We supply cleaning machines to warehouses, shops and stations that can't find enough night staff.
We need an autonomous floor scrubber that washes hard floors, picks up its water and goes back to its dock alone.

1. We plan 1,000 a year at a middle price. We build machines in small series, so the large body parts can't carry mass-production tooling, and assembly is by hand.
2. It scrubs a path of at least 450 mm with at least 20 kg on the floor, and leaves the floor fit to walk on.
3. It passes an 800 mm doorway and turns round on the spot within 1,350 mm. People see over it: 1,150 mm high at most.
4. It weighs no more than 170 kg without water.
5. It carries at least 20 litres of clean and 16 litres of dirty water, and cleans dirty water for reuse. Both tanks empty into a floor drain without a pump and can be rinsed by hand.
6. It scrubs for three hours on a charge.
7. The dock has two sprung contacts, one above the other, 43 mm apart, midway 114 mm above the floor. They stand 30 mm proud of the dock and give 30 A at 24 V.
8. It travels at 0.8 m/s or more, and climbs and crosses 1:12 ramps with full tanks.
9. If it touches a person while driving forward, it stops before it pushes hard. Its emergency stop still works with one broken wire.
10. One person can push it away with a flat battery.
11. Cleaners change brushes and blades with one hand tool at most. A technician reaches the battery and electronics without a hoist.
12. It works indoors, among water and detergent.

## Design

**What the floor and the doorway ask**

Full tanks hold 42 kg of water and the machine weighs 150 kg, so I design for 192 kg, or 1,884 N. The hard cases are a 1:12 ramp, a touch at speed, and a turn within 1,350 mm.

**1. Two discs, because one would push the axle back**

- A single 500 mm disc with the same front edge would put the axle 252 mm further back. The nose would then sweep a circle of about 1,660 mm.
- Two 248 mm discs, 252 mm apart, scrub 500 mm and keep the deck short. The tyres start 26 mm behind them.
- The nose then sweeps 1,186 mm, safety edge included.
- The price is a 4 mm strip between the discs, which the bristles must cover as they spread.

**2. Steering by the drive wheels**

A steered, driven front wheel could also turn tightly, but it would fill the nose, where the lidar and charging contacts belong. I drive two 200 mm wheels at different speeds and let two castors follow.

- The ramp takes 1,884 × 0.083 = 156 N and rolling about 38 N (2%). That is 9.7 N m a wheel; each gearmotor gives 15 N m, and 30 N m at peak. About 106 N is left for the drag of brushes and squeegee.
- At 10 rad/s the wheels give 1 m/s.
- With all the weight on two wheels, each carries 942 N. It acts 47 mm outside the outer bearing: 44 N m in a 20 mm stainless shaft, or 56 MPa.
- The two 6004 bearings stand 30 mm apart, so the outer one carries 942 × 77 / 30 = 2.4 kN.
- In a sharp turn a side force of about 470 N at the tyre, 100 mm below the axle, can add 47 N m. The shaft then sees 116 MPa and the outer bearing 4.0 kN, against a static rating of 5 kN.
- Spring-applied brakes must hold 7.8 N m a wheel on the ramp; their torque is still to be specified. A pin in each hub frees the wheel for pushing.

**3. Brush pressure that lasts as the bristles wear**

The deck weighs about 14 kg, which is too little. Ballast would add 11 kg for the lift and the drives to carry, so two stainless springs pull across the diagonal of its parallel links.

- Each pulls 135 N, of which about 0.4 acts downward: 107 N together, so some 25 kg reach the floor. With the deck 15 mm lower, about 23 kg remain.
- At 123 N a brush, a friction of 0.25 and a mean radius of 98 mm, a disc needs 3 N m. Its motor is rated 4.5 N m.
- Raised, the deck needs about 137 N for its weight and 164 N for the springs. The self-locking actuator gives 750 N.
- The actuator's pin runs in a slot, so the deck floats 29 mm up and 15 mm down.

**4. A squeegee that follows turns and ramps**

- The blades are up to 678 mm wide, against a 500 mm path. They swing 20° each way and roll 3° each way.
- A ramp's crest and foot move the squeegee by 23 mm. It floats 25 mm up and 30 mm down.
- Slots open to the rear let a snagged beam pull off.
- The beam is a gravity die casting in A356: one piece gives the curved faces, the suction channel and the bosses.

**5. Tanks above, battery below, one hinge between**

Lift-out tanks would mean lifting up to 24 kg of water at once. I put both tanks on a steel tray in an upper shell that tilts 60° about its front edge on gas springs. The suction line parts at a foam face seal, so no hose has to be undone.

- Shell, lid, lower body and tanks are rotationally moulded polyethylene. Injection tools for these sizes wouldn't pay at 1,000 a year. The process asks for even walls (5 mm, 4 mm in the lid), generous radii and openings routed afterwards.
- The tanks hold 24 and 18 litres up to their floats. Dirty water enters through a filter bag, and a pump returns it through a strainer and two cartridges.
- A 140 mm neck and a 270 × 112 mm hatch admit an arm or a hand. Each tank has a 25 mm dump hose.

**6. A touch that stops the wheels**

A hollow rubber edge runs round the nose and along both brush doors. After it switches it gives 12 mm more, and the bumper behind it gives 15 mm on rubber buffers.

- At 0.35 m/s and 170 kg, a 25 ms delay uses 9 mm. Braking at 600 N uses 17 mm. Together they use 26 of the 27 mm.
- With both tanks full it would need 28 mm, so the limit near people drops to 0.3 m/s. Down a 1:12 ramp the weight takes 156 N off the braking, and even 0.3 m/s needs all 27 mm: the limit must be lower there.
- These sums need 600 N of tyre grip, about a third of the whole weight, while brushes and castors carry part of that weight. A wet floor may not give it.
- Lidar, cameras and ultrasonic sensors slow it before contact, but none of them is safety-rated.
- The stop button has two channels. One opens the main contactor; the other removes torque at the traction driver.

**7. Power and leads in a wet machine**

- Usual scrubbing takes 480 W: brushes 200, suction 165, travel 58, electronics 45, water 12. The 24 V, 60 Ah pack holds 1,440 Wh.
- The full load of 42 A is 84% of the fuse's 50 A. Whether it lasts at that in the warm body is to be worked out from its curve; if not, fuse and leads must grow.
- The pack is IP65, the control and power boards are still to be given a coating, and an aluminium roof covers the rack.
- The shell's power leads run along one side and its signals along the other. Both cross beside the hinge in a loop, and the deck has its own.
- The suction hose hangs in one bow through a 200 × 114 mm opening.

**Making**

- Chassis, brackets, links: S235, laser-cut and bent, welded where needed, then powder coated or zinc plated. Pivot holes are reamed.
- Deck plate, blade straps, suction riser: stainless 304, since they stay wet.
- Bumper, rear skirt, splash shroud: vacuum-formed ABS, drafted 3°.
- Camera hoods, lenses, contact panel: small injection mouldings.
- Shafts and pins: turned stainless 303. Housings and brush hubs: turned aluminium.
- Blades and gaskets: die-cut.
- Bought: motors, actuators, wheels, castors, brushes, pumps, filters, battery, sensors, computer.

**Assembly and service**

1. Weld the pivot plates to the chassis plate and ream them in line; then weld on the rest and coat.
2. Fit castors, lifts, drives and the bench-built deck.
3. Fit lidar, bumper, battery, suction riser and electronics rack.
4. Equip and wire the tank tray on the bench, and screw it into the shell.
5. Pin shell to lower body, lower both onto the chassis, and fix the gas springs' feet through side ports.
6. Fit skirt, lid, brushes and doors; slide in the squeegee from behind.

For service, two screws and a plug free a brush door, and the brush pulls off its clip. The rear blade has wing screws; the front blade needs the same 3 mm key as the doors.

**Check against the brief**

1. Volume: processes suit 1,000 a year. Price: not costed; quotes and assembly times are needed before release.
2. Path: met, 500 mm; cover of the 4 mm strip is to be tested. Pressure: met, about 23 kg at the lowest float. Drying: to be tested, above all in a turn on the spot, where the discs reach 404 mm from the pivot.
3. Doorway: met, 700 mm over the wall rollers. Turn: met, 1,186 mm. Height: met, 1,030 mm, or about 1,110 mm with the larger battery.
4. Mass: met, 150 kg, or about 159 kg with the larger battery. That leaves 11 kg for the other parts still to be added, and raises the loads above by 5%. The outer bearing then carries 4.2 of 5 kN. The shaft sees 122 MPa before the notch at its shoulder is counted: its fatigue there and the wheels' rated load are to be worked out, and shaft or wheels made stronger if they fall short.
5. Water: met, 24 and 18 litres, with filtering, gravity drains and hand openings. Whether 30 micron cartridges clean it enough for reuse is to be tested.
6. Run time: missed. At 480 W the pack lasts three hours only when it is new and drained completely; on 80% of its charge it lasts 2.4 hours, and an aged one falls shorter still. The pack must grow to 90 Ah, so that 80% of it gives 1,728 Wh, a fifth more than the 1,440 Wh used. That adds about 9 kg and, on the same footprint, 80 mm of height, by which the body must rise; hinge, lock, gas springs and leads then have to be laid out anew. Full suction on a rough floor takes 745 W and lasts 1.9 hours with the present pack new and drained completely, or 1.5 hours on 80% of its charge.
7. Dock: reach met. The strips stand 15 mm behind the safety edge, within the contacts' 30 mm. The 30 A has 6 mm² leads. A 24 V lithium iron phosphate pack needs about 29 V to fill, so the dock's charging voltage is to be asked of the buyer; if it is only 24 V, the machine needs a step-up charger.
8. Speed: met, 1 m/s. Ramp torque: met with deck and squeegee raised, 9.7 of 15 N m, or 10.2 with the larger battery; lowered, their drag is to be measured against the 106 N, or 96 N, left. Clearance: met, the ramp's foot takes 11 of the 22 mm under the nose. Tipping sideways: met, even at the tanks' top the slope shifts the weight only 75 mm, and the castors bear at least 175 mm out; lengthwise it is to be worked out from the centre of mass. Grip on a wet ramp: to be tested.
9. Touch: missed at full speed; at the reduced speeds above it depends on tyre grip and is to be tested. A safety-rated scanner, dearer and larger than the lidar it replaces, must slow it before contact, to a limit set from measured wet grip. The traction driver's only safety input removes torque, so a speed monitor must trip it if the machine stays too fast. The camera brow, about 850 mm up, stands almost level with the front edge and has neither switch nor give. It needs a switched soft edge ahead of it, with the nose's 27 mm of give. The docked nose stops 15 mm short of the dock, so this edge must pass over the dock, whose height is to be checked. The squeegee's rollers also stand about 25 mm outside the edges and have no switch. An edge ahead of them would stop the machine at every wall they roll along, but a leg pushes them aside: swung back 20°, a roller reaches 299 mm from the middle, inside the door edge at 325 mm. The force this takes is to be measured. Stop button: two separate channels; each broken wire is to be tested.
10. Pushing: met on the level with deck and squeegee raised, about 38 N; missed on a ramp. If the battery dies with the deck down, it stays down: the brushes then add about 61 N (0.25 × 245 N) and the squeegee its own drag, which is to be tested. With the pins out there is no brake, and on a 1:12 ramp full tanks pull the machine downhill with 156 − 38 = 118 N. The machine needs a spring brake on the wheels themselves, held off by power while it drives and by a hand lever while it is pushed, that holds it with full tanks on a 1:12 ramp. Its place beside the wheels and the way to its lever have to be worked out.
11. Wear parts: met, one 3 mm key. Access: meant to need no hoist once the tanks are emptied, but is missed as long as a full shell can be opened. The gas springs are meant only for a dry shell: shut, they lift with 82 N m (2 × 250 N × 0.164 m). What its weight leaves to the hand is to be worked out, and the springs chosen to suit. No interlock stops anyone from opening a full one. The lock needs a bolt that frees it only when both tanks are drained, and that works with a flat battery too. What senses both water levels without power has to be worked out.
12. Wet use: sealed as described, once the boards are coated; to be tested.

The model that follows doesn't yet have the scanner with its speed monitor, the brow's soft edge, the push brake, the shell bolt or the larger battery. The first four protect people, and the battery secures the three hours. All five must be fitted and tested before release.

design.py (build123d, millimetres) builds the pieces and their assembly, and ends with product, the parts list, where each made piece names the folder of its shop programs. Part 1 of 6:

FILE: design.py
"""Autonomous twin-disc floor scrubber. x to the right as seen from the front, y to the rear, z up; it drives toward -y."""
from functools import cache
from math import asin, ceil, cos, degrees, hypot, radians, sin, sqrt, tan

from build123d import *


SIDES = (-1, 1)
ABOVE, BELOW, AHEAD, BEHIND, LEFT, RIGHT = (0, 0, 1), (0, 0, -1), (0, -1, 0), (0, 1, 0), (-1, 0, 0), (1, 0, 0)
UP = (Align.CENTER, Align.CENTER, Align.MIN)
DOWN = (Align.CENTER, Align.CENTER, Align.MAX)
CLEAR = {3: 3.4, 4: 4.5, 5: 5.5, 6: 6.6, 8: 9}
PITCH = {3: 0.5, 4: 0.7, 5: 0.8, 6: 1, 8: 1.25, 10: 1}  # M10 is the fine thread of the hose fittings
RIVET_NUT = {4: 6, 5: 7, 6: 9}  # their holes
RIVET_PLAIN, RIVET_DEEP = 7, {4: 14.5, 5: 14.5, 6: 18.5}  # their thread begins behind the wall and the bulge, and ends at this depth
STANDOFF = {3: 4.2, 4: 7.1, 5: 7.1}  # their holes, and that of the M3 clinch nut
THICK, STEEL, LIGHT = 8, 5, 3  # thicknesses of sheet

# Lower body
WALL = 5  # of the rotomoulded bodies and tanks
BODY_W, BODY_L, BODY_R = 600, 800, 95  # plan at the seam
BODY_Z0, BODY_Z1, BODY_DRAFT, EDGE_R = 235, 538, 1.5, 8
FRONT, REAR = -BODY_L / 2, BODY_L / 2
KNUCKLE_R = 17
HINGE_Y, HINGE_Z, SHELL_OPEN = FRONT + KNUCKLE_R, BODY_Z1 - KNUCKLE_R, 60
LUG_X, LUG_W, NOTCH_W, NOTCH_R = 163, 64, 69, 22
BODY_SCREWS = [(s * x, y) for s in SIDES for x, y in ((150, -382), (279, -175))]
DRIVER_HOLE, PLUG_HOLE = 12, 16  # a straight driver reaches the body screws and the gas springs' feet through these
RESTS = [(s * 278, y) for s in SIDES for y in (-20, 280)]
LOCK_X, LOCK_Z, HOOK_Y, HOOK_R = 150, 480, 346, 28

# Upper shell: its side view (y, z, corner radius), and how far the corner facet falls back from each side of that view
SHELL_Z0 = 542
SHELL_SIDE = [(FRONT, SHELL_Z0, 0), (REAR, SHELL_Z0, 0), (390, 880, 36), (215, 1000, 60), (-135, 1050, 580), (-365, 930, 36), (-396, 700, 1500)]
FACET_X, FACET_W, FACET_FALL = 234, 80, (0, 67, 100, 110, 105, 67, 67)
CREASE_R, FLANK_R, SOFT_R = 18, 36, 9
SHELL_FLANK = [(BODY_W / 2, SHELL_Z0, 0), (297, 700, 1500), (261, 1060, 0)]  # front view (x, z, corner radius)
SHELL_FLOOR = [(-200, -325, 30), (-200, 322, 30), (85, 322, 30), (125, 297, 30), (200, 297, 30), (200, -325, 30)]  # its opening (x, y, corner radius)
LID_W, LID_Y0, LID_Y1, LID_R, LID_GAP = 418, -334, 165, 38, 3
LID_T, LID_WALL, WELL_DEEP = 22, 4, 26
LID_HINGE_X, LID_HINGE_PITCH, LID_HINGE_R = 120, 30, 6.5
LANYARD_V, LANYARD_X = 110, (150, 200)  # its eyes on the lid and on the ledge
FINGER_W = 90
FINGER_SCOOP = [(-382, 990, 0), (-340, 908, 12), (-255, 952, 12), (-255, 990, 0)]  # behind the notch it dips under the lid
GRIP_W, GRIP_L, GRIP_DEEP = 80, 32, 8  # the hollow under the lid's nose
CONSOLE_W, CONSOLE_H, CONSOLE_Z, CONSOLE_T, SWITCH_X, SWITCH_HOLE = 344, 152, 940, 3, 125, 22.3
CONSOLE_SCREWS = [(s * 162, t * 60) for s in SIDES for t in SIDES]
SCREEN_W, SCREEN_H = 166, 98  # its cut-out
HANDLE_X, HANDLE_Z, HANDLE_H, HANDLE_D, HANDLE_WALL, HANDLE_R = 200, 903, 100, 25, 2, 50
FOOT_W, FOOT_L, FOOT_AT, FOOT_SCREWS = 44, 120, (0, -40), [(0, -26), (0, -88)]  # they spread the handle's load over the shell

# Cameras, central panel and lamps
COVER_T, PANE_T, BRACKET_T = 2.5, 1.5, 2
ROOT_SHARE = 0.3  # radius at the root of a wall, in walls: more would sink the face in front of it
BROW_W, BROW_H, BROW_Z, BROW_NOSE, BROW_END_R = 360, 98, 860, (-14, 56), 42
BROW_HOLES = [(s * 126, t * 14) for s in SIDES for t in SIDES]
BROW_BOSSES = [(s * 158, y) for s in SIDES for y in (-36, 28)]
POD_W, POD_H, POD_Y, POD_Z, POD_NOSE, POD_END_R = 190, 84, -60, 860, (-16, 42), 18
POD_BOSSES = [(s * 78, 20) for s in SIDES]
PLATE_W, PLATE_H, PLATE_Z, PLATE_T, PLATE_BEVEL = 148, 60, 574, 2, (5, 1.4)
PLATE_HOLES = [(s * 58, 0) for s in SIDES]
EYE_W, EYE_H = 82, 17  # the cameras' windows
CAMERA_W, CAMERA_H, CAMERA_D = 90, 25, 25
SENSOR_SCREWS = [(s * 22.5, 0) for s in SIDES]
PANEL_W, PANEL_Z, PANEL_DROP, WINDOW_W, WINDOW_H = 146, 475, 55, 124, 56
PANEL_BOSSES = [(s * 60, -43) for s in SIDES]
RANGER_W, RANGER_H, RANGER_D = 84, 46, 30
LAMP_Z, LAMP_ANGLE = 371, 47
LAMP = [(17, 106, 3), (-14, 58, 90), (-30, 0, 90), (-29, -68, 14), (21, -104, 5), (29, -80, 30), (29, 66, 60)]
LAMP_BOSSES = [(4, 40), (4, -56)]
LAMP_BOARD, LAMP_SEAT, LAMP_BAR = (22, 132), 10.6, 72

# Bumper, rim and rear skirt
BUMPER_W, BUMPER_Y0, BUMPER_Y1, BUMPER_R = 624, -414, -5, 100
BUMPER_Z0, BUMPER_Z1, FORM_DRAFT, FORM_T = 48, 185, 3, 3
RIM_D, RIM_Z, RIM_X, RIM_Y, RIM_R = 25, 34.5, 303, -407.5, 95  # the flat bar that carries the safety edge
EDGE_DEEP, EDGE_WALL, EDGE_FOOT = 20, 2, 4  # the edge switches after 2 and gives 12 more
EDGE_HOLE, EDGE_X, DOOR_EDGE_AT, RIM_WEB = 13, -82, 92, 22  # where the edges are plugged in, through rim and door rails
DOOR_Y, DOOR_L, DOOR_Z1, DOOR_SCREW_Z = -131, 252, 138, 127  # a brush slides out through the door on its side
DOOR_X, DOOR_RAIL_L, RIM_Y1 = RIM_X - STEEL / 2, DOOR_L, DOOR_Y - DOOR_L / 2 - 3
DOOR_SCREWS = [(s * 100, DOOR_SCREW_Z) for s in SIDES]
CONTACT_W, CONTACT_H, CONTACT_Z = 194, 98, 114
STRIP_L, STRIP_W, STRIP_T, STRIP_PITCH, STRIP_SUNK = 92, 14, 10, 43, 5.5
STRIP_SCREWS, STRIP_DRILL, STRIP_TAP, SLEEVE_D, SLEEVE_FLANGE = [(s * 30, 0) for s in SIDES], 7.8, 6.6, 7, 2
STRIP_PLAY, STRIP_CHAMFER, STRIP_SEAT_R = 0.4, 1, 1.3  # the chamfers clear the round corners of the seats
CONTACT_SCREWS = [(s * 88, t * 40) for s in SIDES for t in SIDES]
POCKET_X, POCKET_Z, POCKET_W, POCKET_H, POCKET_D, POCKET_T = 175, 128, 66, 42, 14, 2
POCKET_R = (20, 8)  # lower and upper corners
DROP_Y, DROP_SCREWS = 12, [(s * 16, 0) for s in SIDES]
SONAR_ANGLE, SONAR_Z, SONAR_D = 12.5, 101, 10
REAR_SONAR_X, REAR_SONAR_Z = 170, 275
BUFFERS = [(s * 250, y) for s in SIDES for y in (-275, -90)]
# Once the edge has switched, it and the buffers give 27. With 25 ms of delay, 170 kg stop in 26 from 0.35 m/s: the speed near anything that the sensors see.
BUMP_POST_X, BUMP_TRAVEL = 140, 15  # the bumper trips its switches after 3; its posts land on the castor beam 3 before they bottom
SKIRT_Z0, SKIRT_Y0 = 160, BUMPER_Y1 + BUMP_TRAVEL + 3
SKIRT_SCREWS = [(s * x, y) for s in SIDES for x, y in ((283, 30), (283, 260), (110, 384))]

# Chassis
CHASSIS_Z = BODY_Z0 - STEEL
BEAM_Y0, BEAM_Y1, BEAM_W = -372, -285, 500
RAIL_X, RAIL_H, RAIL_Y1 = 190, 60, 360
TIP_Y, TIP_D, TIP_W, TIP_GAP = 222, 50, 20, 12  # anti-tip wheels: they clear the foot of a 1:12 ramp, and bear at 6 degrees
TIP_Z = TIP_GAP + TIP_D / 2
CHEEK_X, CHEEK_L, CHEEK_Z0 = 153, 130, 48
CASTOR_X, CASTOR_Y, CASTOR_H, CASTOR_D, CASTOR_TRAIL = 205, -333, 100, 75, 30
CASTOR_HOLES = [(s * 30.75, t * 25.75) for s in SIDES for t in SIDES]
SHELF_Z = CASTOR_H + STEEL
LIDAR_Y, LIDAR_Z = -345, 157
LIDAR_FEET = [(s * 52, t * 14) for s in SIDES for t in SIDES]
LIDAR_SCREWS = [(s * 20, s * 18) for s in SIDES]
BUMP_X, BUMP_Y, BUMP_STROKE, BUMP_SCREWS = 118, -354, 17, [(s * 10, 0) for s in SIDES]
STAY_X = LUG_X - 46
HOSE_WAY, HOSE_WAY_Y = (200, 114, 30), 333  # the suction hose sweeps this opening in skirt, chassis and body as the squeegee swings and lifts
RISER_HOLES, GROMMET = [(s * 75, -315) for s in SIDES], 30  # where cables come up through the chassis

# Drives
AXLE_Y, WHEEL_D, WHEEL_W, TRACK = 115, 200, 50, 480
GEARBOX_W, WORM_OFFSET, DRIVE_D, DRIVE_TOP = 70, 35, 76, 225
FLANGE_BOLTS = [(s * 27, t * 27) for s in SIDES for t in SIDES]
BEARING_Z, BEARING_W, SEAL_Z = (4, 34), 12, 50  # along the axle, from the cheek's outer face
HUB_Z = (TRACK - WHEEL_W) / 2 - CHEEK_X
FREE_HUB_D, FREE_FLANGE, FREE_PIN_R, FREE_PIN_D, FREE_PULL = 36, (92, 7), 33, 8, 11  # free-wheel hub: sleeve, flange, locking pin
KEY_W, KEY_L, KEY_SEATS = 6, 32, ((9, -42), (10, 86))  # shaft radius and place of each key
KEY_DEEP, END_DRILL, END_TAP, END_WASHER = 3.5, (6.8, 21), (8, 17), 4
SHAFT = [(8.5, -70), (8.99, -69.5), (8.99, -4), (9.5, -4), (10.005, -3), (10.005, 46), (12.5, 46), (12.5, 60), (11.8, HUB_Z), (9.99, HUB_Z), (9.99, 110.5), (9.5, 111)]
SHAFT_GROOVE = (19, 2.7, 1.3)  # diameter, place, width: DIN 471 20 x 1.2
HOUSING = [(24.4, -4), (24.9, -3.5), (24.9, 0), (47.5, 0), (48, 0.5), (48, 9.5), (47.5, 10), (28, 10), (28, 57), (27, 58)]
HOUSING_BORE = [(21.6, 58), (21, 57), (21, BEARING_Z[0]), (18.5, BEARING_Z[0]), (18.5, -4)]  # 42 H7 for 6004 bearings
HOUSING_GROOVE = (44.5, 46, 1.85)  # DIN 472 42 x 1.75
SPACER_D, SPACER_BORE, SPACER_L = 41.8, 37, BEARING_Z[1] - BEARING_Z[0] - BEARING_W

# Deck and squeegee lifts: two like parallelograms
LINK_L, LINK_W, LINK_T, LINK_ANGLE, LINK_Z = 150, 24, 6, 22, (150, 205)
LINK_RUN, LINK_DROP = LINK_L * cos(radians(LINK_ANGLE)), LINK_L * sin(radians(LINK_ANGLE))
PIVOT_Y, PIVOT_HALF = 40, 15
FORK, PIN_D, BUSH_D = 30, 10, 12  # half the room in yokes and towers
LINK_X = FORK + STEEL + 1.1
CLIP_GROOVE, CLIP_W = 8, 1.05  # DIN 6799 8
LINK_GRIP, FORK_GRIP, HINGE_GRIP = LINK_X + LINK_T + 0.3, FORK + STEEL + 0.3, NOTCH_W / 2 + WALL + 0.8  # half the length between a pin's clips
PIN_TAIL, HINGE_TAIL = 3.5, 10  # beyond the grip
YOKE_Z, YOKE_L, YOKE_PIN, YOKE_SCREWS = 73, 84, 13, [(0, s * 32) for s in SIDES]
LIFT_RISE, TOWER_TOP = 60, 13
# Deck, then squeegee: the actuator's lower pin, and how far the tool floats down and up. Crest and foot of a 1:12 ramp move the squeegee by 23.
LIFT_Z, LIFT_FALL, LIFT_FLOAT = (146, 156), (15, 30), (29, 25)
ACTUATOR_L = [105 + LIFT_RISE + fall for fall in LIFT_FALL]  # pin to pin, at the inner end switch
TOWER_Z = [z + LIFT_RISE + length for z, length in zip(LIFT_Z, ACTUATOR_L)]
SPRING_X, SPRING_D, SPRING_WIRE, SPRING_COILS, SPRING_FREE = 15, 26, 3.5, 24, 121

# Brush deck
BRUSH_X, BRUSH_Y, BRUSH_D = 126, -135, 248
DECK_Z = YOKE_Z - LIGHT
MOTOR_BOLTS = [(s * 23, t * 23) for s in SIDES for t in SIDES]
BRUSH_MOTOR_H, NOZZLE_Y = 185, -57
SHROUD_W, SHROUD_L, SHROUD_Z0 = 524, 272, 25
SHROUD_SCREWS = [(s * 110, t * 108) for s in SIDES for t in SIDES]
BRUSH_HUB = [(16.5, 32), (17.45, 33.5), (17.45, 38), (21, 38), (21, 48), (34.5, 48), (35, 48.5), (35, 53.5), (34.5, 54), (18, 54), (18, 65.5), (17.5, 66)]
HUB_BORE, HUB_HEX, HUB_HEX_Z, HUB_GROOVE, HUB_KEY = 14, 36, (38, 48), (33.9, 35.2, 2.15), (5, 9.3)

# Squeegee
SWING, ARM_Z, ARM_T, ARM_X, ARM_Y1 = 20, 65, 6, 55, 292
SWING_PIN = [(14.5, -35.5), (15, -35), (15, -31.5), (9.98, -31.5), (9.98, -0.5), (9.5, 0), (5.95, 0), (5.95, 6.5), (5.5, 7)]
BOSS_D, BOSS_BORE, BOSS_L, BOSS_Z = 34, 23, 28, -29.8
ROLL, ROLL_Y, ROLL_Z, ROLL_GAP = 3, 310, 43, 2  # the beam rocks 3 degrees each way on a lengthwise pin, to lie flat on the floor
ROLL_PIN = SWING_PIN[:-2] + [(r, z + STEEL - THICK) for r, z in SWING_PIN[-2:]]
ROLL_STOPS, ROLL_STOP_HOLE = [(s * 38, 0) for s in SIDES], 14
PITCH_Y, PITCH_PLAY, PITCH_H = (280, 236), 2.5, 46  # pivot screws and clamp screws: their slots set the blades' pitch by 3 degrees each way
PITCH_GAP = 0.5  # each side of the arm, for the powder coat and the scatter of the bends; the screws draw it shut
PITCH_X = ARM_X + PITCH_GAP + STEEL
HOLDER_X, HOLDER_Y1 = 95, 377
BLADE_ARCS = {-1: (343, 950), 1: (387, 700)}  # front and rear face of the beam: y in the middle, radius
BLADE_HALF, BLADE_T, BLADE_H = {-1: 332, 1: 339}, 4, 50
NOTCHES, NOTCH = range(-280, 281, 80), (6, 10)
SQUEEGEE_HALF, SQUEEGEE_Z0, SQUEEGEE_Z1, SQUEEGEE_WALL = 335, 24, 52, 6
STRAP_T, STRAP_H, STRAP_Z, STRAP_HOLE, STRAP_SCREWS = 1.5, 22, 37, 6.5, [s * x for s in SIDES for x in (60, 170, 290)]
PIPE_D, PIPE_WALL, PIPE_R, STUB_Z = 40, 1.5, 60, 92  # for 40 mm suction cuffs
KNOB_X, ROLLER_X, ROLLER_Z, ROLLER_D = 75, 320, 56, 60  # the rollers stand 8 outside the blades and straps
TRAIL_X, TRAIL_Y, TRAIL_D, TRAIL_SCREWS = 225, 386, 40, [(s * 21, 0) for s in SIDES]
TRAIL_Z, TRAIL_SHIM = TRAIL_D / 2 + 3, 2  # the blades bend by 3 before the wheels bear; the shims come out as the blades wear
CUFF_BORE, CUFF_D, CUFF_L = 39, 47, 28

# Tank tray, tanks and water
TRAY_X, TRAY_Y0, TRAY_Y1, TRAY_Z = 240, -342, 332, SHELL_Z0 - LIGHT
TRAY_SCREWS = [(s * 218, y) for s in SIDES for y in (-300, -100, 100, 290)]
TRAY_HOLES = [(-40, -295), (-120, 298)]  # for cables
TRAY_DRAIN, TRAY_DRAIN_D = (84, 308), 16  # spilt water falls from here through the chassis, behind all electrics
TRAY_RIBS, RIB_L, RIB_H, LIMBER_X = (-10, 265), 390, 40, 140
TANK_W, TANK_Z1, TANK_R, TANK_CORNER = 384, 900, 14, 35
CLEAN_Y, RECOVERY_Y = (-255, -20), (0, 250)
FLUTE_X, FLUTE_Z, FLUTE_W, FLUTE_D, FLUTE_LIP = 66, 572, 48, 24, 10  # they stiffen the recovery tank: about 5 MPa and 4 mm at a sealed vacuum of 12 kPa
INSERT_D, INSERT_L, INSERT_SEAT = 10, 14, (9, 16)  # the inserts sit in blind pockets that are moulded into the tank floors
TANK_SCREWS = {span: [(s * 160, y) for s in SIDES for y in ys] for span, ys in ((CLEAN_Y, (-215, -90)), (RECOVERY_Y, (58, 210)))}
OUTLETS = [((20, -55), 0), ((-25, 35), 180)]  # feed and recycling: place and heading
PUMPS = [((115, -55), 0), ((-115, 35), 180)]
PUMP_FEET, PUMP_DROP, PORT_DROP = [(s * 26, 34) for s in SIDES], 7, 34
VALVE_AT, VALVE_FEET = (198, -150), [(s * 24, 0) for s in SIDES]
FLOATS = [((10, -110), (41, 312)), ((-36, 75), (238,))]  # place, and height of each float: clean tank empty and full; recovery tank full
OUTLET_D, FLOAT_D, BULKHEAD_D, BULKHEAD_Z = 20, 10, 50, 520
TANK_PLAY = 2.5  # the tray leaves this much each way for the scatter of the mouldings; the nuts of floats, outlets and dumps pass through it and clamp the tank floor alone
SUCTION_AT, VACUUM_AT = (-90, 125), (100, 125)
BEND_Z, BEND_R, BEND_D, BEND_BORE, BEND_HEADING = 843, 28, 46, 36, 255  # return bends turn inlet and intake down
BALL_D, BALL_RISE, CAGE_D, CAGE_L = 44, 50, 54, 92
VACUUM_FEET, VACUUM_POST, SEAT_Z = [(0, 84), (73, -42), (-73, -42)], 25, 514
EXHAUST_D, EXHAUST_HOSE_D, EXHAUST_PATH = 35, 43, [(-48, 69, -28), (-48, 170, -28), (-48, 170, -244)]  # from the motor's seat to the opening in the chassis
SEAL_D, SEAL_BORE, SEAL_T = 60, 32, 9
SOFT_FIT = 0.25  # soft plugs stand this much proud of their bores
PIPE_SOCKET = PIPE_D - 0.08  # the push-fit sockets grip the standpipes; their lip rings are left out
RETURN_AT = (-215, 35)
DUMPS, DUMP_D, DUMP_Z = [(-44, -60), (0, 205)], 32, 472  # gravity drains of the clean and the recovery tank
BACK_NUTS = {FLOAT_D: (15, 8), OUTLET_D: (27, 10), DUMP_D: (41, 10), BULKHEAD_D: (62, 12)}  # across flats, height
DUMP_BORE, DUMP_HOSE_D, DUMP_OFF, DUMP_CLIP_Z, DUMP_END, DUMP_BARB = 25, 32, 22, 820, 55, (22, 50)  # their hoses stand in clips on the shell's back
FILL_AT, FILL_D, NECK_D, NECK_H = (55, -138), 140, 152, 20  # an arm passes it
FILTER_AT, FILTER_OUT, FILTER_BOWLS, BOWL_D, STUB_D = (-100, -138), (31, 0), [(0, s * 45) for s in SIDES], 72, 10
FILTER_FLANGE, FILTER_SCREWS, BOWL_HOLE, STUB_HOLE, FILTER_GASKET = (134, 184), [(s * 57, t * 45) for s in SIDES for t in SIDES], 76, 12, (96, 184, 40)
BOWL_HUG, STUB_HUG = BOWL_D - 2, STUB_D - 0.3  # the holes of the filter gasket stretch over the bowls and the outlet
HATCH_W, HATCH_L, HATCH_Y, HATCH_KNOBS = 270, 112, 112, [(s * 110, -74) for s in SIDES]  # both knobs stand under the open lid
HATCH_TONGUE, HATCH_SCREWS = 80, [(s * 116, 98) for s in SIDES]  # the cover's rear edge tucks under a fixed rail
HATCH_R, HATCH_T, GASKET_W, GASKET_T, GASKET_SET = 20, 8, 11, 5, 3.5
RISER_BEND, POST_X, POST_SCREWS = 65, -180, [(-200, 103), (-200, 147)]
SHIM_T, SHIMS = 1, 2  # under the riser post: they set the face seal's squeeze
POST_Z = BODY_Z0 + SHIMS * SHIM_T + LIGHT
KEEPER_SCREWS = [(s * 14, 312) for s in SIDES]
STRUT_X, STRUT_FOOT, STRUT_HEAD = TRAY_X - LIGHT, (-46, 260), (-190, 514)  # gas springs: the face they lie on; (y, z) of their pins
STRUT_L = 485  # extended: this ends the shell's travel
STRUT_TUBE, STRUT_EYE = 262, 10

# Electrics
BATTERY_W, BATTERY_L, BATTERY_H, BATTERY_Y = 330, 180, 160, 10
BATTERY_SCREWS = [(s * 180, t * 60) for s in SIDES for t in SIDES]
RACK_X, RACK_Y, RACK_L, RACK_Z, RACK_HOLE = 185, -210, 240, 405, (-6, -240)
RACK_FEET = [(s * 205, t * 90) for s in SIDES for t in SIDES]
COMPUTER_AT, COMPUTER, COMPUTER_SCREWS = (-105, -272), (116, 100, 40), [(s * 65, t * 35) for s in SIDES for t in SIDES]
DRIVER_AT, DRIVER, DRIVER_SCREWS = (95, -278), (130, 90, 30), [(s * 72, t * 30) for s in SIDES for t in SIDES]
USB_X, USB_Z, USB_BOSS, USB_HUB, USB_SCREWS = -90, 850, 8, (90, 40, 38), [(s * 51, 0) for s in SIDES]
ROOF_X, ROOF_Y, ROOF_L, ROOF_LIFT, ROOF_POSTS = 188, -206, 240, 80, [(s * 176, y) for s in SIDES for y in (-218, -98)]
BOARD_T, BOARD_LIFT, BOARD_EDGE = 1.6, 7, 5
CONTROL_AT, CONTROL_BOARD = (-105, -150), (130, 100)
POWER_AT, POWER_BOARD, POWER_PROP = (85, -155), (170, 110), (13, -34)  # a fifth post backs the fuses
CONTACTOR_AT, FUSE_AT, SWITCHGEAR_SCREWS = (228, 30), (228, 150), [(0, s * 40) for s in SIDES]
STUDS, CONTACTOR_H, FUSE_H = [(0, s * 18) for s in SIDES], 58, 24


# ---------------------------------------------------------------- frames and sketches


def frame(origin, z=(0, 0, 1), x=None):
    """A plane from its origin and normal; its x runs along the product's x where it can."""
    return Plane(origin=origin, z_dir=z, x_dir=x or ((0, 1, 0) if abs(Vector(z).normalized().X) > 0.5 else (1, 0, 0)))


def level(z, xy=(0, 0), turn=0):
    return frame((*xy, z), x=(cos(radians(turn)), sin(radians(turn)), 0))


def at(plane, xy=(0, 0), z=0.0, flip=False, turn=0):
    """A place on a plane; flipped, its z points into the plane."""
    return plane.location * Location((*xy, z), (180 * flip, 0, turn))


def on(plane, x=0.0, y=0.0, z=0.0):
    """A point of a plane, in the product's frame."""
    return plane.from_local_coords((x, y, z))


def shifted(points, by):
    return [(x + by[0], y + by[1]) for x, y in points]


def corners_of(size, edge):
    return [(s * (size[0] / 2 - edge), t * (size[1] / 2 - edge)) for s in SIDES for t in SIDES]


def inset(corners, by, less=0.0):
    """An anticlockwise outline (u, v, radius) with each side moved inward, and its radii made less."""
    by = by if isinstance(by, (list, tuple)) else [by] * len(corners)
    lines = []
    for (u0, v0, _), (u1, v1, _), d in zip(corners, corners[1:] + corners[:1], by):
        n = Vector(v0 - v1, u1 - u0).normalized()
        lines.append((n.X, n.Y, n.X * u0 + n.Y * v0 + d))
    return [((c * e - b * f) / (a * e - b * d), (a * f - c * d) / (a * e - b * d), r and r - less)
            for (a, b, c), (d, e, f), (_, _, r) in zip(lines[-1:] + lines[:-1], lines, corners)]


def outline(corners, plane=Plane.XY):
    """The sketch of an outline of corners (u, v) or (u, v, radius)."""
    with BuildSketch(plane) as sketch:
        with BuildLine():
            Polyline(*[c[:2] for c in corners], close=True)
        make_face()
        for c in corners:
            if len(c) > 2 and c[2]:
                fillet(sketch.vertices().sort_by_distance((c[0], c[1], 0))[0], c[2])
    return sketch.sketch


def both_sides(half):
    """An outline from its right half."""
    return list(half) + [(-c[0], *c[1:]) for c in reversed(half)]


def pad(w, h, r, xy=(0, 0), plane=Plane.XY):
    """The sketch of a rectangle with round corners."""
    with BuildSketch(plane) as sketch:
        with Locations(xy):
            RectangleRounded(w, h, r) if 2 * r < min(w, h) else SlotOverall(max(w, h), min(w, h), rotation=90 * (h > w))
    return sketch.sketch


def discs(d, points=((0, 0),), plane=Plane.XY):
    with BuildSketch(plane) as sketch:
        with Locations(*points):
            Circle(d / 2)
    return sketch.sketch


def hexagon(across_flats, z):
    with BuildSketch(level(z)) as sketch:
        RegularPolygon(across_flats / 2, 6, major_radius=False)
    return sketch.sketch


def folded(path, t, plane):
    """The section of a bent sheet: the metal lies left of the path, and the inner radius is 1.25 t."""
    points = [Vector(p) for p in path]
    ways = [(b - a).normalized() for a, b in zip(points, points[1:])]
    near, far = [], []
    for p, a, b in zip(points, ways[:1] + ways, ways + ways[-1:]):
        q, turn = p + Vector(-a.Y - b.Y, a.X + b.X) * t / (1 + a.dot(b)), a.cross(b).Z
        near.append((p.X, p.Y, (abs(turn) > 0.01) * t * (1.25 + (turn > 0))))
        far.append((q.X, q.Y, (abs(turn) > 0.01) * t * (1.25 + (turn < 0))))
    return outline(near + far[::-1], plane)


def hat(half, deep, brim, t):
    """A top-hat section that hangs from z = 0."""
    return folded([(brim, 0), (half, 0), (half, -deep), (-half, -deep), (-half, 0), (-brim, 0)], t, Plane.XZ)


def creases(part):
    """The edges at which two faces of a part meet at an angle."""
    normals = {}
    for face in part.faces():
        for edge in face.edges():
            normals.setdefault(edge, []).append(face.normal_at(edge @ 0.5))
    return ShapeList(e for e, n in normals.items() if len(n) == 2 and n[0].dot(n[1]) < 0.97)


def roots(part, z):
    """The edges at which walls rise from a part's level face at height z."""
    return [e for face in part.faces().filter_by(Axis.Z).filter_by_position(Axis.Z, z - 0.01, z + 0.01) for wire in face.inner_wires() for e in wire.edges()]


# ---------------------------------------------------------------- features, added to the part that is being built


def holes(d, points=((0, 0),), plane=Plane.XY, deep=10.0, above=1.0):
    """Holes that go into a plane."""
    extrude(discs(d, points, plane.offset(above)), deep + above, dir=-plane.z_dir, mode=Mode.SUBTRACT)


def rod(d, z0, z1, points=((0, 0),), plane=Plane.XY):
    extrude(discs(d, points, plane.offset(z0)), z1 - z0, dir=plane.z_dir)


def slab(w, h, r, z0, z1, xy=(0, 0), plane=Plane.XY, mode=Mode.ADD):
    extrude(pad(w, h, r, xy, plane.offset(z0)), z1 - z0, dir=plane.z_dir, mode=mode)


def spun(profile, mode=Mode.ADD):
    """A closed outline (radius, z), revolved about z."""
    revolve(outline(profile, Plane.XZ), Axis.Z, mode=mode)


def solid_of(profile):
    return [(0, profile[0][1]), *profile, (0, profile[-1][1])]


def ring(bore, d, z0, z1, mode=Mode.ADD):
    spun([(bore / 2, z0), (d / 2, z0), (d / 2, z1), (bore / 2, z1)], mode)


def opening(title, plane, sketch, deep, cutter):
    """An opening that is routed into a moulding: the sketch is laid on the plane."""
    return title, plane, plane * sketch, deep, cutter


def rout(openings):
    for _, plane, sketch, deep, _ in openings:
        extrude(sketch, deep, dir=-plane.z_dir, mode=Mode.SUBTRACT)


def drill(patterns):
    """Patterns (plane, points, diameter, depth) that are drilled in a jig."""
    for plane, points, d, deep in patterns:
        holes(d, points, plane, deep)


def under(z):
    """A level plane that faces down. Its y is the product's -y: see mirrored()."""
    return frame((0, 0, z), (0, 0, -1))


def mirrored(points):
    return [(x, -y) for x, y in points]


def tube(path, radius, d, wall):
    """A tube bent along a path of corners."""
    with BuildLine() as line:
        FilletPolyline(*path, radius=radius)
    with BuildSketch(Plane(path[0], z_dir=Vector(path[1]) - Vector(path[0]))) as section:
        Circle(d / 2)
        Circle(d / 2 - wall, mode=Mode.SUBTRACT)
    sweep(section.sketch, line.wire())


# ---------------------------------------------------------------- where things stand


def shell_face(a, b, z):
    """The shell's face from corner a to corner b of its side view, with its origin at height z."""
    (y0, z0, _), (y1, z1, _) = SHELL_SIDE[a], SHELL_SIDE[b]
    return frame((0, y0 + (y1 - y0) * (z - z0) / (z1 - z0), z), (0, z1 - z0, y0 - y1))


def drafted_face(centre, radius, z, angle, draft):
    """The plane that touches a drafted round corner at an angle from straight ahead."""
    a, d = radians(angle), radians(draft)
    return frame((centre[0] + radius * sin(a), centre[1] - radius * cos(a), z), (sin(a) * cos(d), -cos(a) * cos(d), sin(d)), (cos(a), sin(a), 0))


def body_radius(z):
    return BODY_R + (BODY_Z1 - z) * tan(radians(BODY_DRAFT))


def bumper_face(x, z, angle=0):
    return drafted_face((x, BUMPER_Y0 + BUMPER_R), BUMPER_R - (z - BUMPER_Z0) * tan(radians(FORM_DRAFT)), z, angle, FORM_DRAFT)


def tank_face(xy, z, angle, upright=True):
    face = drafted_face(xy, TANK_CORNER - (z - SHELL_Z0) * tan(radians(BODY_DRAFT)), z, angle, BODY_DRAFT)
    return frame(face.origin, face.z_dir, tuple(face.y_dir)) if upright else face


def hood_side(h, nose):
    """The side view of a camera hood: a low rim, a long roof and a short underside."""
    return [(-h / 2 - 0.5, -12, 0), (h / 2 + 0.5, -12, 0), (h / 2 - 0.2, 5, 7), (*nose, 7), (0.2 - h / 2, 5, 7)]


def hood_eye(h, nose):
    """The underside of a hood, in the hood's frame."""
    (y0, z0, _), (y1, z1, _) = hood_side(h, nose)[3:]
    return frame((0, (y0 + y1) / 2, (z0 + z1) / 2), (0, z1 - z0, y0 - y1))


def blade_face(side, x, out=0.0):
    """The plane that touches the squeegee's front (-1) or rear (1) face at x, at the height of its screws."""
    y, r = BLADE_ARCS[side]
    n = Vector(x, sqrt(r * r - x * x), 0) / r
    return frame(Vector(0, y - r, STRAP_Z) + n * (r + side * out), n * side, (n.Y, -n.X, 0))


def beam_middle(x):
    return x, sum(blade_face(side, x).origin.Y for side in SIDES) / 2


def toward(a, b):
    """A plane at a whose z points to b."""
    return frame(a, Vector(b) - Vector(a))


BROW, PLATE, CONSOLE = shell_face(5, 6, BROW_Z), shell_face(6, 0, PLATE_Z), shell_face(2, 3, CONSOLE_Z)
HANDLE, BACK = shell_face(2, 3, HANDLE_Z), shell_face(1, 2, DUMP_CLIP_Z)
HANDLE_FEET = [(s * HANDLE_X, 0) for s in SIDES]
HANDLE_SCREWS = [p for xy in HANDLE_FEET for p in shifted(FOOT_SCREWS, xy)]
(_x0, _z0, _), (_x1, _z1, _) = SHELL_FLANK[1:]
POD = frame((-_x0 - (_x1 - _x0) * (POD_Z - _z0) / (_z1 - _z0), POD_Y, POD_Z), (_z0 - _z1, 0, _x0 - _x1), (0, -1, 0))
BROW_EYE = Plane(BROW.location * hood_eye(BROW_H, BROW_NOSE).location)
POD_EYE = Plane(POD.location * hood_eye(POD_H, POD_NOSE).location)
CAMERA_SEATS = [BROW_EYE.offset(-COVER_T), POD_EYE.offset(-COVER_T), PLATE.offset(-WALL)]
(_y0, _z0, _), (_y1, _z1, _) = SHELL_SIDE[3:5]
LID_HINGE = shell_face(3, 4, _z0 + (_z1 - _z0) * (LID_Y1 + LID_GAP / 2 - _y0) / (_y1 - _y0))
LEAF_SCREWS = {leaf: [(s * LID_HINGE_X + t * LID_HINGE_PITCH / 2, leaf * LID_HINGE_PITCH / 2) for s in SIDES for t in SIDES] for leaf in SIDES}
LANYARD_EYES = [frame(on(LID_HINGE, s * x, -LANYARD_V, -deep), LID_HINGE.z_dir * way) for x, deep, way in zip(LANYARD_X, (LID_T, WELL_DEEP), SIDES) for s in SIDES]
LEDGE, LID_RESTS = shell_face(4, 5, 953).offset(-WELL_DEEP), [(s * 150, 0) for s in SIDES]
LID_NOSE = shell_face(4, 5, 942).offset(-LID_T)
PANEL = drafted_face((0, FRONT + BODY_R), body_radius(PANEL_Z), PANEL_Z, 0, BODY_DRAFT)
LAMPS = [drafted_face((s * (BODY_W / 2 - BODY_R), FRONT + BODY_R), body_radius(LAMP_Z), LAMP_Z, s * LAMP_ANGLE, BODY_DRAFT) for s in SIDES]
LAMP_MIDDLE = tuple((a + b) / 2 for a, b in zip(*LAMP_BOSSES))
LOCK = drafted_face((LOCK_X, REAR - BODY_R), body_radius(LOCK_Z), LOCK_Z, 180, BODY_DRAFT)
CONTACT = bumper_face(0, CONTACT_Z)
STRIPS = [(0, s * STRIP_PITCH / 2) for s in SIDES]
POCKETS = [bumper_face(s * POCKET_X, POCKET_Z).offset(-FORM_T) for s in SIDES]
SONARS = [bumper_face(s * (BUMPER_W / 2 - BUMPER_R), SONAR_Z, s * SONAR_ANGLE) for s in SIDES]
REAR_SONARS = [drafted_face((s * REAR_SONAR_X, REAR - BODY_R), body_radius(REAR_SONAR_Z), REAR_SONAR_Z, 180, BODY_DRAFT) for s in SIDES]
STRUT_PORTS = [drafted_face((s * (BODY_W / 2 - BODY_R), STRUT_FOOT[0]), body_radius(STRUT_FOOT[1]), STRUT_FOOT[1], s * 90, BODY_DRAFT) for s in SIDES]
DOORS = [frame((s * DOOR_X, DOOR_Y, 0), (s, 0, 0), (0, s, 0)) for s in SIDES]
FLOOR, TRAY, RACK = level(BODY_Z0), level(TRAY_Z), level(RACK_Z)
AXLES = [frame((s * CHEEK_X, AXLE_Y, WHEEL_D / 2), (s, 0, 0)) for s in SIDES]
GEARBOX_X = CHEEK_X - STEEL - GEARBOX_W / 2
CASTORS = [level(CASTOR_H, (s * CASTOR_X, CASTOR_Y)) for s in SIDES]
# The deck's lift (-1) reaches forward and the squeegee's (1) backward. In a yoke's frame, +y points away from the chassis pivots.
YOKES = [level(YOKE_Z, (0, PIVOT_Y + s * (PIVOT_HALF + LINK_RUN + YOKE_PIN)), 90 - 90 * s) for s in SIDES]
FIXED_PINS = [[Vector(0, PIVOT_Y + s * PIVOT_HALF, z) for z in LINK_Z] for s in SIDES]
MOVING_PINS = [[on(yoke, 0, -YOKE_PIN, z - LINK_DROP - YOKE_Z) for z in LINK_Z] for yoke in YOKES]
LIFT_PINS = [on(yoke, 0, YOKE_PIN, z - YOKE_Z) for yoke, z in zip(YOKES, LIFT_Z)]
TOWER_PINS = [on(yoke, 0, YOKE_PIN, z - YOKE_Z) for yoke, z in zip(YOKES, TOWER_Z)]
LINKS = [frame(a + Vector(s * LINK_X, 0, 0), (s, 0, 0), tuple(b - a)) for fixed, moving in zip(FIXED_PINS, MOVING_PINS) for a, b in zip(fixed, moving) for s in SIDES]
LINK_PINS = [p for fixed, moving in zip(FIXED_PINS, MOVING_PINS) for p in fixed + moving]
FORK_PINS = [p for pair in zip(TOWER_PINS, LIFT_PINS) for p in pair]
SPRING_ENDS = [(FIXED_PINS[0][0] + Vector(s * SPRING_X, 0, 0), MOVING_PINS[0][1] + Vector(s * SPRING_X, 0, 0)) for s in SIDES]
SPRING_L = (SPRING_ENDS[0][1] - SPRING_ENDS[0][0]).length + PIN_D  # inside its hooks, which bear on the far sides of the pins
DECK = level(DECK_Z, (0, BRUSH_Y))
BRUSHES = [level(0, (s * BRUSH_X, BRUSH_Y)) for s in SIDES]
SWING_AT = (0, YOKES[1].origin.Y)
KNOBS, ROLLERS = [beam_middle(s * KNOB_X) for s in SIDES], [beam_middle(s * ROLLER_X) for s in SIDES]
TRAILS = [(s * TRAIL_X, TRAIL_Y) for s in SIDES]
TRAIL_BOSSES = [beam_middle(s * (TRAIL_X + t * 15)) for s in SIDES for t in SIDES]
ROLL_AT = frame((0, ROLL_Y, ROLL_Z), BEHIND)
STRUT_ENDS = [(Vector(s * (STRUT_X - 5), *STRUT_HEAD), Vector(s * (STRUT_X - 5), *STRUT_FOOT)) for s in SIDES]
RISER_PATH = [(0, 0, 0), (0, 0, -96), (0, 100 * sin(radians(RISER_BEND)), -96 - 100 * cos(radians(RISER_BEND)))]
TANK_LEFT, TANK_FRONT, TANK_REAR = TANK_CORNER - TANK_W / 2, CLEAN_Y[0] + TANK_CORNER, RECOVERY_Y[1] - TANK_CORNER
FLUTES = [tank_face(xy, FLUTE_Z, angle, False) for s in SIDES
          for xy, angle in (((s * FLUTE_X, RECOVERY_Y[0] + TANK_CORNER), 0), ((s * FLUTE_X, TANK_REAR), 180), ((-s * TANK_LEFT, sum(RECOVERY_Y) / 2), 90 * s))]
STANDPIPE_L = BEND_Z - SHELL_Z0 - WALL - 5
DUMP_MOUTHS = [frame(on(BACK, x, -DUMP_END, DUMP_OFF), -BACK.y_dir) for x, _ in DUMPS]
DUMP_PATHS = [[(x, y + DUMP_BARB[0], DUMP_Z), tuple(on(m, z=(DUMP_Z - m.origin.Z) / m.z_dir.Z)), tuple(m.origin)] for (x, y), m in zip(DUMPS, DUMP_MOUTHS)]
RISER_END = frame(Vector(*SUCTION_AT, SEAT_Z) + Vector(RISER_PATH[-1]), Vector(RISER_PATH[-1]) - Vector(RISER_PATH[-2]))
CUFFS = [RISER_END, level(STUB_Z, beam_middle(0), 180)]
RIM_PATH = [(-RIM_X, RIM_Y1, 0), (-RIM_X, RIM_Y, 0), (RIM_X, RIM_Y, 0), (RIM_X, RIM_Y1, 0)]
EDGE_SOCKETS = [frame((EDGE_X, RIM_Y - STEEL / 2, RIM_Z), BEHIND), *[frame(on(p, -s * DOOR_EDGE_AT, RIM_Z, STEEL), -p.z_dir) for s, p in zip(SIDES, DOORS)]]
HANDLE_PATH = [(-HANDLE_X, 0, 0), (-HANDLE_X, 0, HANDLE_H), (HANDLE_X, 0, HANDLE_H), (HANDLE_X, 0, 0)]
PUMP_SEATS = [level(TRAY_Z - PUMP_DROP, xy, turn) for xy, turn in PUMPS]
VALVE_SEAT = level(TRAY_Z - PUMP_DROP, VALVE_AT, -90)
PUMP_POSTS = [tuple(on(seat, *p))[:2] for seat in PUMP_SEATS for p in PUMP_FEET] + [tuple(on(VALVE_SEAT, *p))[:2] for p in VALVE_FEET]
POWER_HOLES = corners_of(POWER_BOARD, BOARD_EDGE) + [POWER_PROP]
BOARD_POSTS = shifted(corners_of(CONTROL_BOARD, BOARD_EDGE), CONTROL_AT) + shifted(POWER_HOLES, POWER_AT)
UNIT_SCREWS = shifted(COMPUTER_SCREWS, COMPUTER_AT) + shifted(DRIVER_SCREWS, DRIVER_AT)
PLUGS = {"SB50": (35.5, 16), "XT90": (21, 10.5), "XT60": (15.5, 8.2), "Superseal 2": (14, 13), "Superseal 3": (20, 13), "Mini-Fit 2x3": (13.8, 9.6), "Micro-Fit 2": (3.9, 6.9),
         "JST XH 4": (12.4, 5.8), "JST PHD 14": (15.8, 5), "USB-C": (9, 3.4), "RJ45": (13.5, 13), "pluggable 3.81 4": (16, 11)}
# The pack stands under the plumbing: the sockets in its top are sealed, and those in its sides have hoods.
BATTERY_SOCKETS = {"main": ("SB50", frame((BATTERY_W / 2, 40, 123), RIGHT)), "charge": ("XT90", frame((55, -BATTERY_L / 2, 60), AHEAD)),
                   "logic": ("Superseal 2", level(BATTERY_H, (-130, -62))), "bus": ("Superseal 3", level(BATTERY_H, (-102, -62)))}
COMPUTER_SOCKETS = {"supply": ("pluggable 3.81 4", level(COMPUTER[2], (0, 38))), "lidar": ("RJ45", frame((25, -COMPUTER[1] / 2, 20), AHEAD)),
                    "ranger": ("USB-C", level(COMPUTER[2], (43, 38))), "hub": ("USB-C", level(COMPUTER[2], (43, -38), 90))}
DRIVER_SOCKETS = {"left": ("Mini-Fit 2x3", level(DRIVER[2], (-54, 33))), "right": ("Mini-Fit 2x3", level(DRIVER[2], (-35, 33))),
                  "left encoder": ("JST PHD 14", level(DRIVER[2], (-19, 30), 90)), "right encoder": ("JST PHD 14", level(DRIVER[2], (-7, 30), 90)),
                  "supply": ("XT60", level(DRIVER[2], (38, 33))), "bus": ("JST XH 4", level(DRIVER[2], (12, -33)))}
USB_SOCKETS = {name: ("USB-C", frame((17 * n, -USB_HUB[1] / 2, 14), AHEAD)) for n, name in enumerate(("pod", "screen", "up", "low", "brow"), -2)}  # they face down
USB_SOCKETS["supply"] = "Micro-Fit 2", frame((8, -USB_HUB[1] / 2, 30), AHEAD)
KEEPER = frame((LOCK_X, HOOK_Y - 5, LOCK_Z + HOOK_R - 1.5), (0, 1, 0))


# ---------------------------------------------------------------- the skin: each form is the outside, or the room at a depth inside it


def tub(w, y0, y1, r, z0, z1, draft, top_r, depth=0.0, foot_r=0.0):
    """A drafted block with round corners, w wide from y0 to y1 at its foot z0. Without foot_r it is open below."""
    lift = depth if foot_r else 0
    less = depth / cos(radians(draft)) + lift * tan(radians(draft))
    with BuildPart() as form:
        extrude(pad(w - 2 * less, y1 - y0 - 2 * less, r - less, (0, (y0 + y1) / 2), level(z0 + lift)), z1 - depth - z0 - lift, taper=draft)
        fillet(form.edges().group_by(Axis.Z)[-1], top_r - depth)
        if foot_r:
            fillet(form.edges().group_by(Axis.Z)[0], foot_r - depth)
    return form.part


def notch(depth):
    with BuildPart() as room:
        with Locations((0, -NOTCH_R, NOTCH_R)):
            Box(NOTCH_W + 2 * depth, 4 * NOTCH_R + 2 * depth, 4 * NOTCH_R + 2 * depth)
        fillet(room.edges(), 4 + 0.8 * depth)
    return room.part


@cache
def body_form(depth=0.0):
    flare, run_out = body_radius(BODY_Z0) - BODY_R, 10
    with BuildPart() as form:
        add(tub(BODY_W + 2 * flare, FRONT - flare, REAR + flare, BODY_R + flare, BODY_Z0, BODY_Z1, BODY_DRAFT, EDGE_R, depth, EDGE_R))
        with BuildSketch(Plane.YZ.shift_origin((0, HINGE_Y, HINGE_Z))):  # the knuckle that the shell rolls over
            with BuildLine():
                arc = CenterArc((0, 0), KNUCKLE_R - depth, 90 + run_out, 90 - 2 * run_out)
                Polyline(arc @ 1, arc @ 1 + (arc % 1) * 20, (-30, 30), arc @ 0 - (arc % 0) * 20, arc @ 0)
            make_face()
        extrude(amount=BODY_W, both=True, mode=Mode.SUBTRACT)
        for s in SIDES:
            add(notch(depth).moved(Location((s * LUG_X, HINGE_Y, HINGE_Z))), mode=Mode.SUBTRACT)
        fillet([e for e in creases(form.part) if abs(abs(e.center().X) - LUG_X) < NOTCH_W / 2 + depth + 1], max(6 - depth, 2))
    return form.part


def lamp_outline(side, by=0.0, least=0.0):
    return [(side * u, v, max(r, least)) for u, v, r in inset(LAMP, by, by)]


def body_openings():
    lamps = [frame(on(lamp, z=4), (lamp.z_dir.X, lamp.z_dir.Y, 0), tuple(lamp.x_dir)) for lamp in LAMPS]
    return [opening("service opening", level(BODY_Z1 + 1, (0, 9)), pad(520, 714, 35), 8, 20),
            opening("hose notch", level(BODY_Z1 + 1, ((DUMPS[0][0] + DUMPS[1][0]) / 2, REAR - 16)), pad(92, 70, 11), BODY_Z1 - DUMP_Z + 16, 20),
            opening("floor opening", under(BODY_Z0 - 1), pad(530, 734, 60), 8, 20),
            opening("hose way", under(BODY_Z0 - 1), pad(*HOSE_WAY, (0, -HOSE_WAY_Y)), 8, 20),
            opening("ranger window", frame((0, FRONT - 4, PANEL_Z), (0, -1, 0)), pad(WINDOW_W + 12, WINDOW_H + 10, 5), 11, 8),
            *[opening("lamp opening", lamp, outline(lamp_outline(s, 4, 4.5)), 18, 8) for s, lamp in zip(SIDES, lamps)]]

def hinge_holes(half):
    return [(frame((s * (LUG_X - half), HINGE_Y, HINGE_Z), (-s, 0, 0)), [(0, 0)], PIN_D + 0.2, 2 * half + 1) for s in SIDES]


def body_holes():
    return [(under(BODY_Z0), mirrored(BODY_SCREWS + SKIRT_SCREWS), RIVET_NUT[6], WALL + 1), (level(BODY_Z1), RESTS, 6, WALL + 1), (PANEL, PANEL_BOSSES, 10, WALL + 1),
            (LOCK, [(0, 0)], 19.5, WALL + 1), *[(p, [(0, 0)], SONAR_D, WALL + 1) for p in REAR_SONARS], *[(p, [(0, 0)], PLUG_HOLE, WALL + 1) for p in STRUT_PORTS],
            *hinge_holes(NOTCH_W / 2 + WALL)]


def make_lower_body():
    with BuildPart() as body:
        add(body_form())
        add(body_form(WALL), mode=Mode.SUBTRACT)
        rout(body_openings())
        drill(body_holes())
    return body.part


def lug(depth):
    with BuildPart() as form:
        with BuildSketch(Plane.YZ):
            with Locations((0, 19)):
                SlotCenterToCenter(44, 2 * (KNUCKLE_R - 1 - depth), rotation=90)
        extrude(amount=LUG_W / 2 - depth, both=True)
        fillet(form.faces().filter_by(Axis.X).edges(), EDGE_R - depth)
        if depth:  # the wall keeps its thickness round the lug's root
            loft([pad(LUG_W + 2 * (grow - depth), 2 * (KNUCKLE_R - 1 - depth) + 0.8 * grow - 0.2, 3.4 + grow, (0, 0.4 * grow + 0.1), level(SHELL_Z0 - HINGE_Z + z))
                  for grow, z in ((-0.2, -2), (0.7, 1.9), (2.4, 4), (6, depth + 0.2))], ruled=True)
    return form.part


def crown(depth):
    """The shell's side view, less a depth, across its whole width."""
    with BuildPart() as form:
        extrude(outline(inset(SHELL_SIDE, depth, depth), Plane.YZ), BODY_W / 2, both=True)
    return form.part


def bed(depth):
    """All that lies more than a depth under the lid's top, carried on past the nose."""
    with BuildPart() as form:
        extrude(outline(inset(SHELL_SIDE, [0, 0, 0, depth, depth, -40, -40], depth), Plane.YZ), BODY_W / 2, both=True)
    return form.part


def lid_plan(grow):
    return pad(LID_W + 2 * grow, LID_Y1 - LID_Y0 + 2 * grow, LID_R + grow, (0, (LID_Y0 + LID_Y1) / 2), level(880))


def lid_well(depth):
    with BuildPart() as well:
        extrude(lid_plan(LID_GAP + depth), 200)
        add(bed(WELL_DEEP + depth), mode=Mode.SUBTRACT)
        fillet([e for e in creases(well.part) if e.center().Z < 1070], 3 + depth)
    return well.part


def finger_scoop(depth):
    with BuildPart() as scoop:
        extrude(outline(inset(FINGER_SCOOP, -depth, -depth), Plane.YZ), FINGER_W / 2 + depth, both=True)
        fillet(scoop.faces().filter_by(Axis.X).edges().sort_by(Axis.Z)[:-2], 6 + depth)
    return scoop.part


@cache
def shell_form(depth=0.0):
    def facet(x):
        share = (abs(x) - FACET_X) / FACET_W
        by = [depth * hypot(1, fall / FACET_W) + share * fall for fall in FACET_FALL]
        radii = [r and r - (d if r > 200 else 1.4 * depth) for (_, _, r), d in zip(SHELL_SIDE, by)]
        return outline([(y, z, r) for (y, z, _), r in zip(inset(SHELL_SIDE, by), radii)], Plane.YZ.offset(x))

    def upper_creases():
        return [e for e in creases(form.part) if e.center().Z > SHELL_Z0 + depth + 1]

    with BuildPart() as form:
        loft([facet(x) for x in (-FACET_X - FACET_W, 20 - FACET_X, FACET_X - 20, FACET_X + FACET_W)], ruled=True)
        add(crown(depth), mode=Mode.INTERSECT)
        extrude(outline(inset(both_sides(SHELL_FLANK), depth, depth), Plane.XZ), BODY_L, both=True, mode=Mode.INTERSECT)
        fillet([e for e in upper_creases() if abs(e.center().X) > FACET_X + 10], FLANK_R - depth)
        fillet(upper_creases(), CREASE_R - depth)
        fillet(form.faces().sort_by(Axis.Z)[0].edges(), EDGE_R - depth)
        add(lid_well(depth), mode=Mode.SUBTRACT)
        add(finger_scoop(depth), mode=Mode.SUBTRACT)
        fillet(upper_creases(), EDGE_R - depth)
        for s in SIDES:
            add(lug(depth).moved(Location((s * LUG_X, HINGE_Y, HINGE_Z))))
    return form.part


def shell_openings():
    ahead = lambda point: frame(point + Vector(0, -8, 0), (0, -1, 0))
    return [opening("tank hatch", level(1010, (0, -72)), pad(380, 428, 30), 82, 20),
            opening("console opening", level(CONSOLE_Z + 38, (0, CONSOLE.origin.Y)), pad(298, 102, 12), 84, 20),
            opening("floor opening", under(SHELL_Z0 - 1), outline([(x, -y, r) for x, y, r in SHELL_FLOOR]), 8, 20),
            opening("camera opening", ahead(PLATE.origin), pad(CAMERA_W + 6, CAMERA_H + 5, 5), 16, 8),
            opening("brow opening", ahead(BROW.origin), pad(124, 72, 12), 20, 20),
            opening("pod opening", frame(POD.origin + Vector(-8, 0, 0), (-1, 0, 0)), pad(124, 62, 12), 20, 20)]


def shell_holes():
    patterns = [(BROW, BROW_BOSSES, 4), (POD, POD_BOSSES, 4), (PLATE, PLATE_HOLES, CLEAR[3]), (CONSOLE, CONSOLE_SCREWS, RIVET_NUT[5]),
                (HANDLE, HANDLE_SCREWS, CLEAR[6]), (BACK, [(x, 0) for x, _ in DUMPS], RIVET_NUT[5]), (LID_HINGE, LEAF_SCREWS[1], RIVET_NUT[5]), (LEDGE, LID_RESTS, 6),
                (under(SHELL_Z0), mirrored(TRAY_SCREWS), RIVET_NUT[6]), (under(SHELL_Z0), mirrored([RETURN_AT]), 20),
                (under(SHELL_Z0), mirrored(shifted(KEEPER_SCREWS, (LOCK_X, 0))), RIVET_NUT[5]), *[(eye, [(0, 0)], RIVET_NUT[4]) for eye in LANYARD_EYES[2:]]]
    return [(*p, WALL + 1) for p in patterns] + hinge_holes(LUG_W / 2)


def make_upper_shell():
    with BuildPart() as shell:
        add(shell_form())
        add(shell_form(WALL), mode=Mode.SUBTRACT)
        rout(shell_openings())
        drill(shell_holes())
    return shell.part


def lid_grip(depth):
    with BuildPart() as room:
        with Locations(LID_NOSE):
            Box(GRIP_W + 2 * depth, 2 * (GRIP_L + depth), 2 * (GRIP_DEEP + depth))
        fillet(room.edges(), 6 + depth)
    return room.part


@cache
def lid_form(depth=0.0):
    with BuildPart() as form:
        extrude(lid_plan(-depth), 200)
        add(bed(depth), mode=Mode.INTERSECT)
        add(bed(LID_T - depth), mode=Mode.SUBTRACT)
        fillet(creases(form.part), EDGE_R - depth)
        add(lid_grip(depth), mode=Mode.SUBTRACT)
    return form.part


def lid_holes():
    return [(LID_HINGE, LEAF_SCREWS[-1], RIVET_NUT[5], LID_WALL + 1), *[(eye, [(0, 0)], RIVET_NUT[4], LID_WALL + 1) for eye in LANYARD_EYES[:2]]]
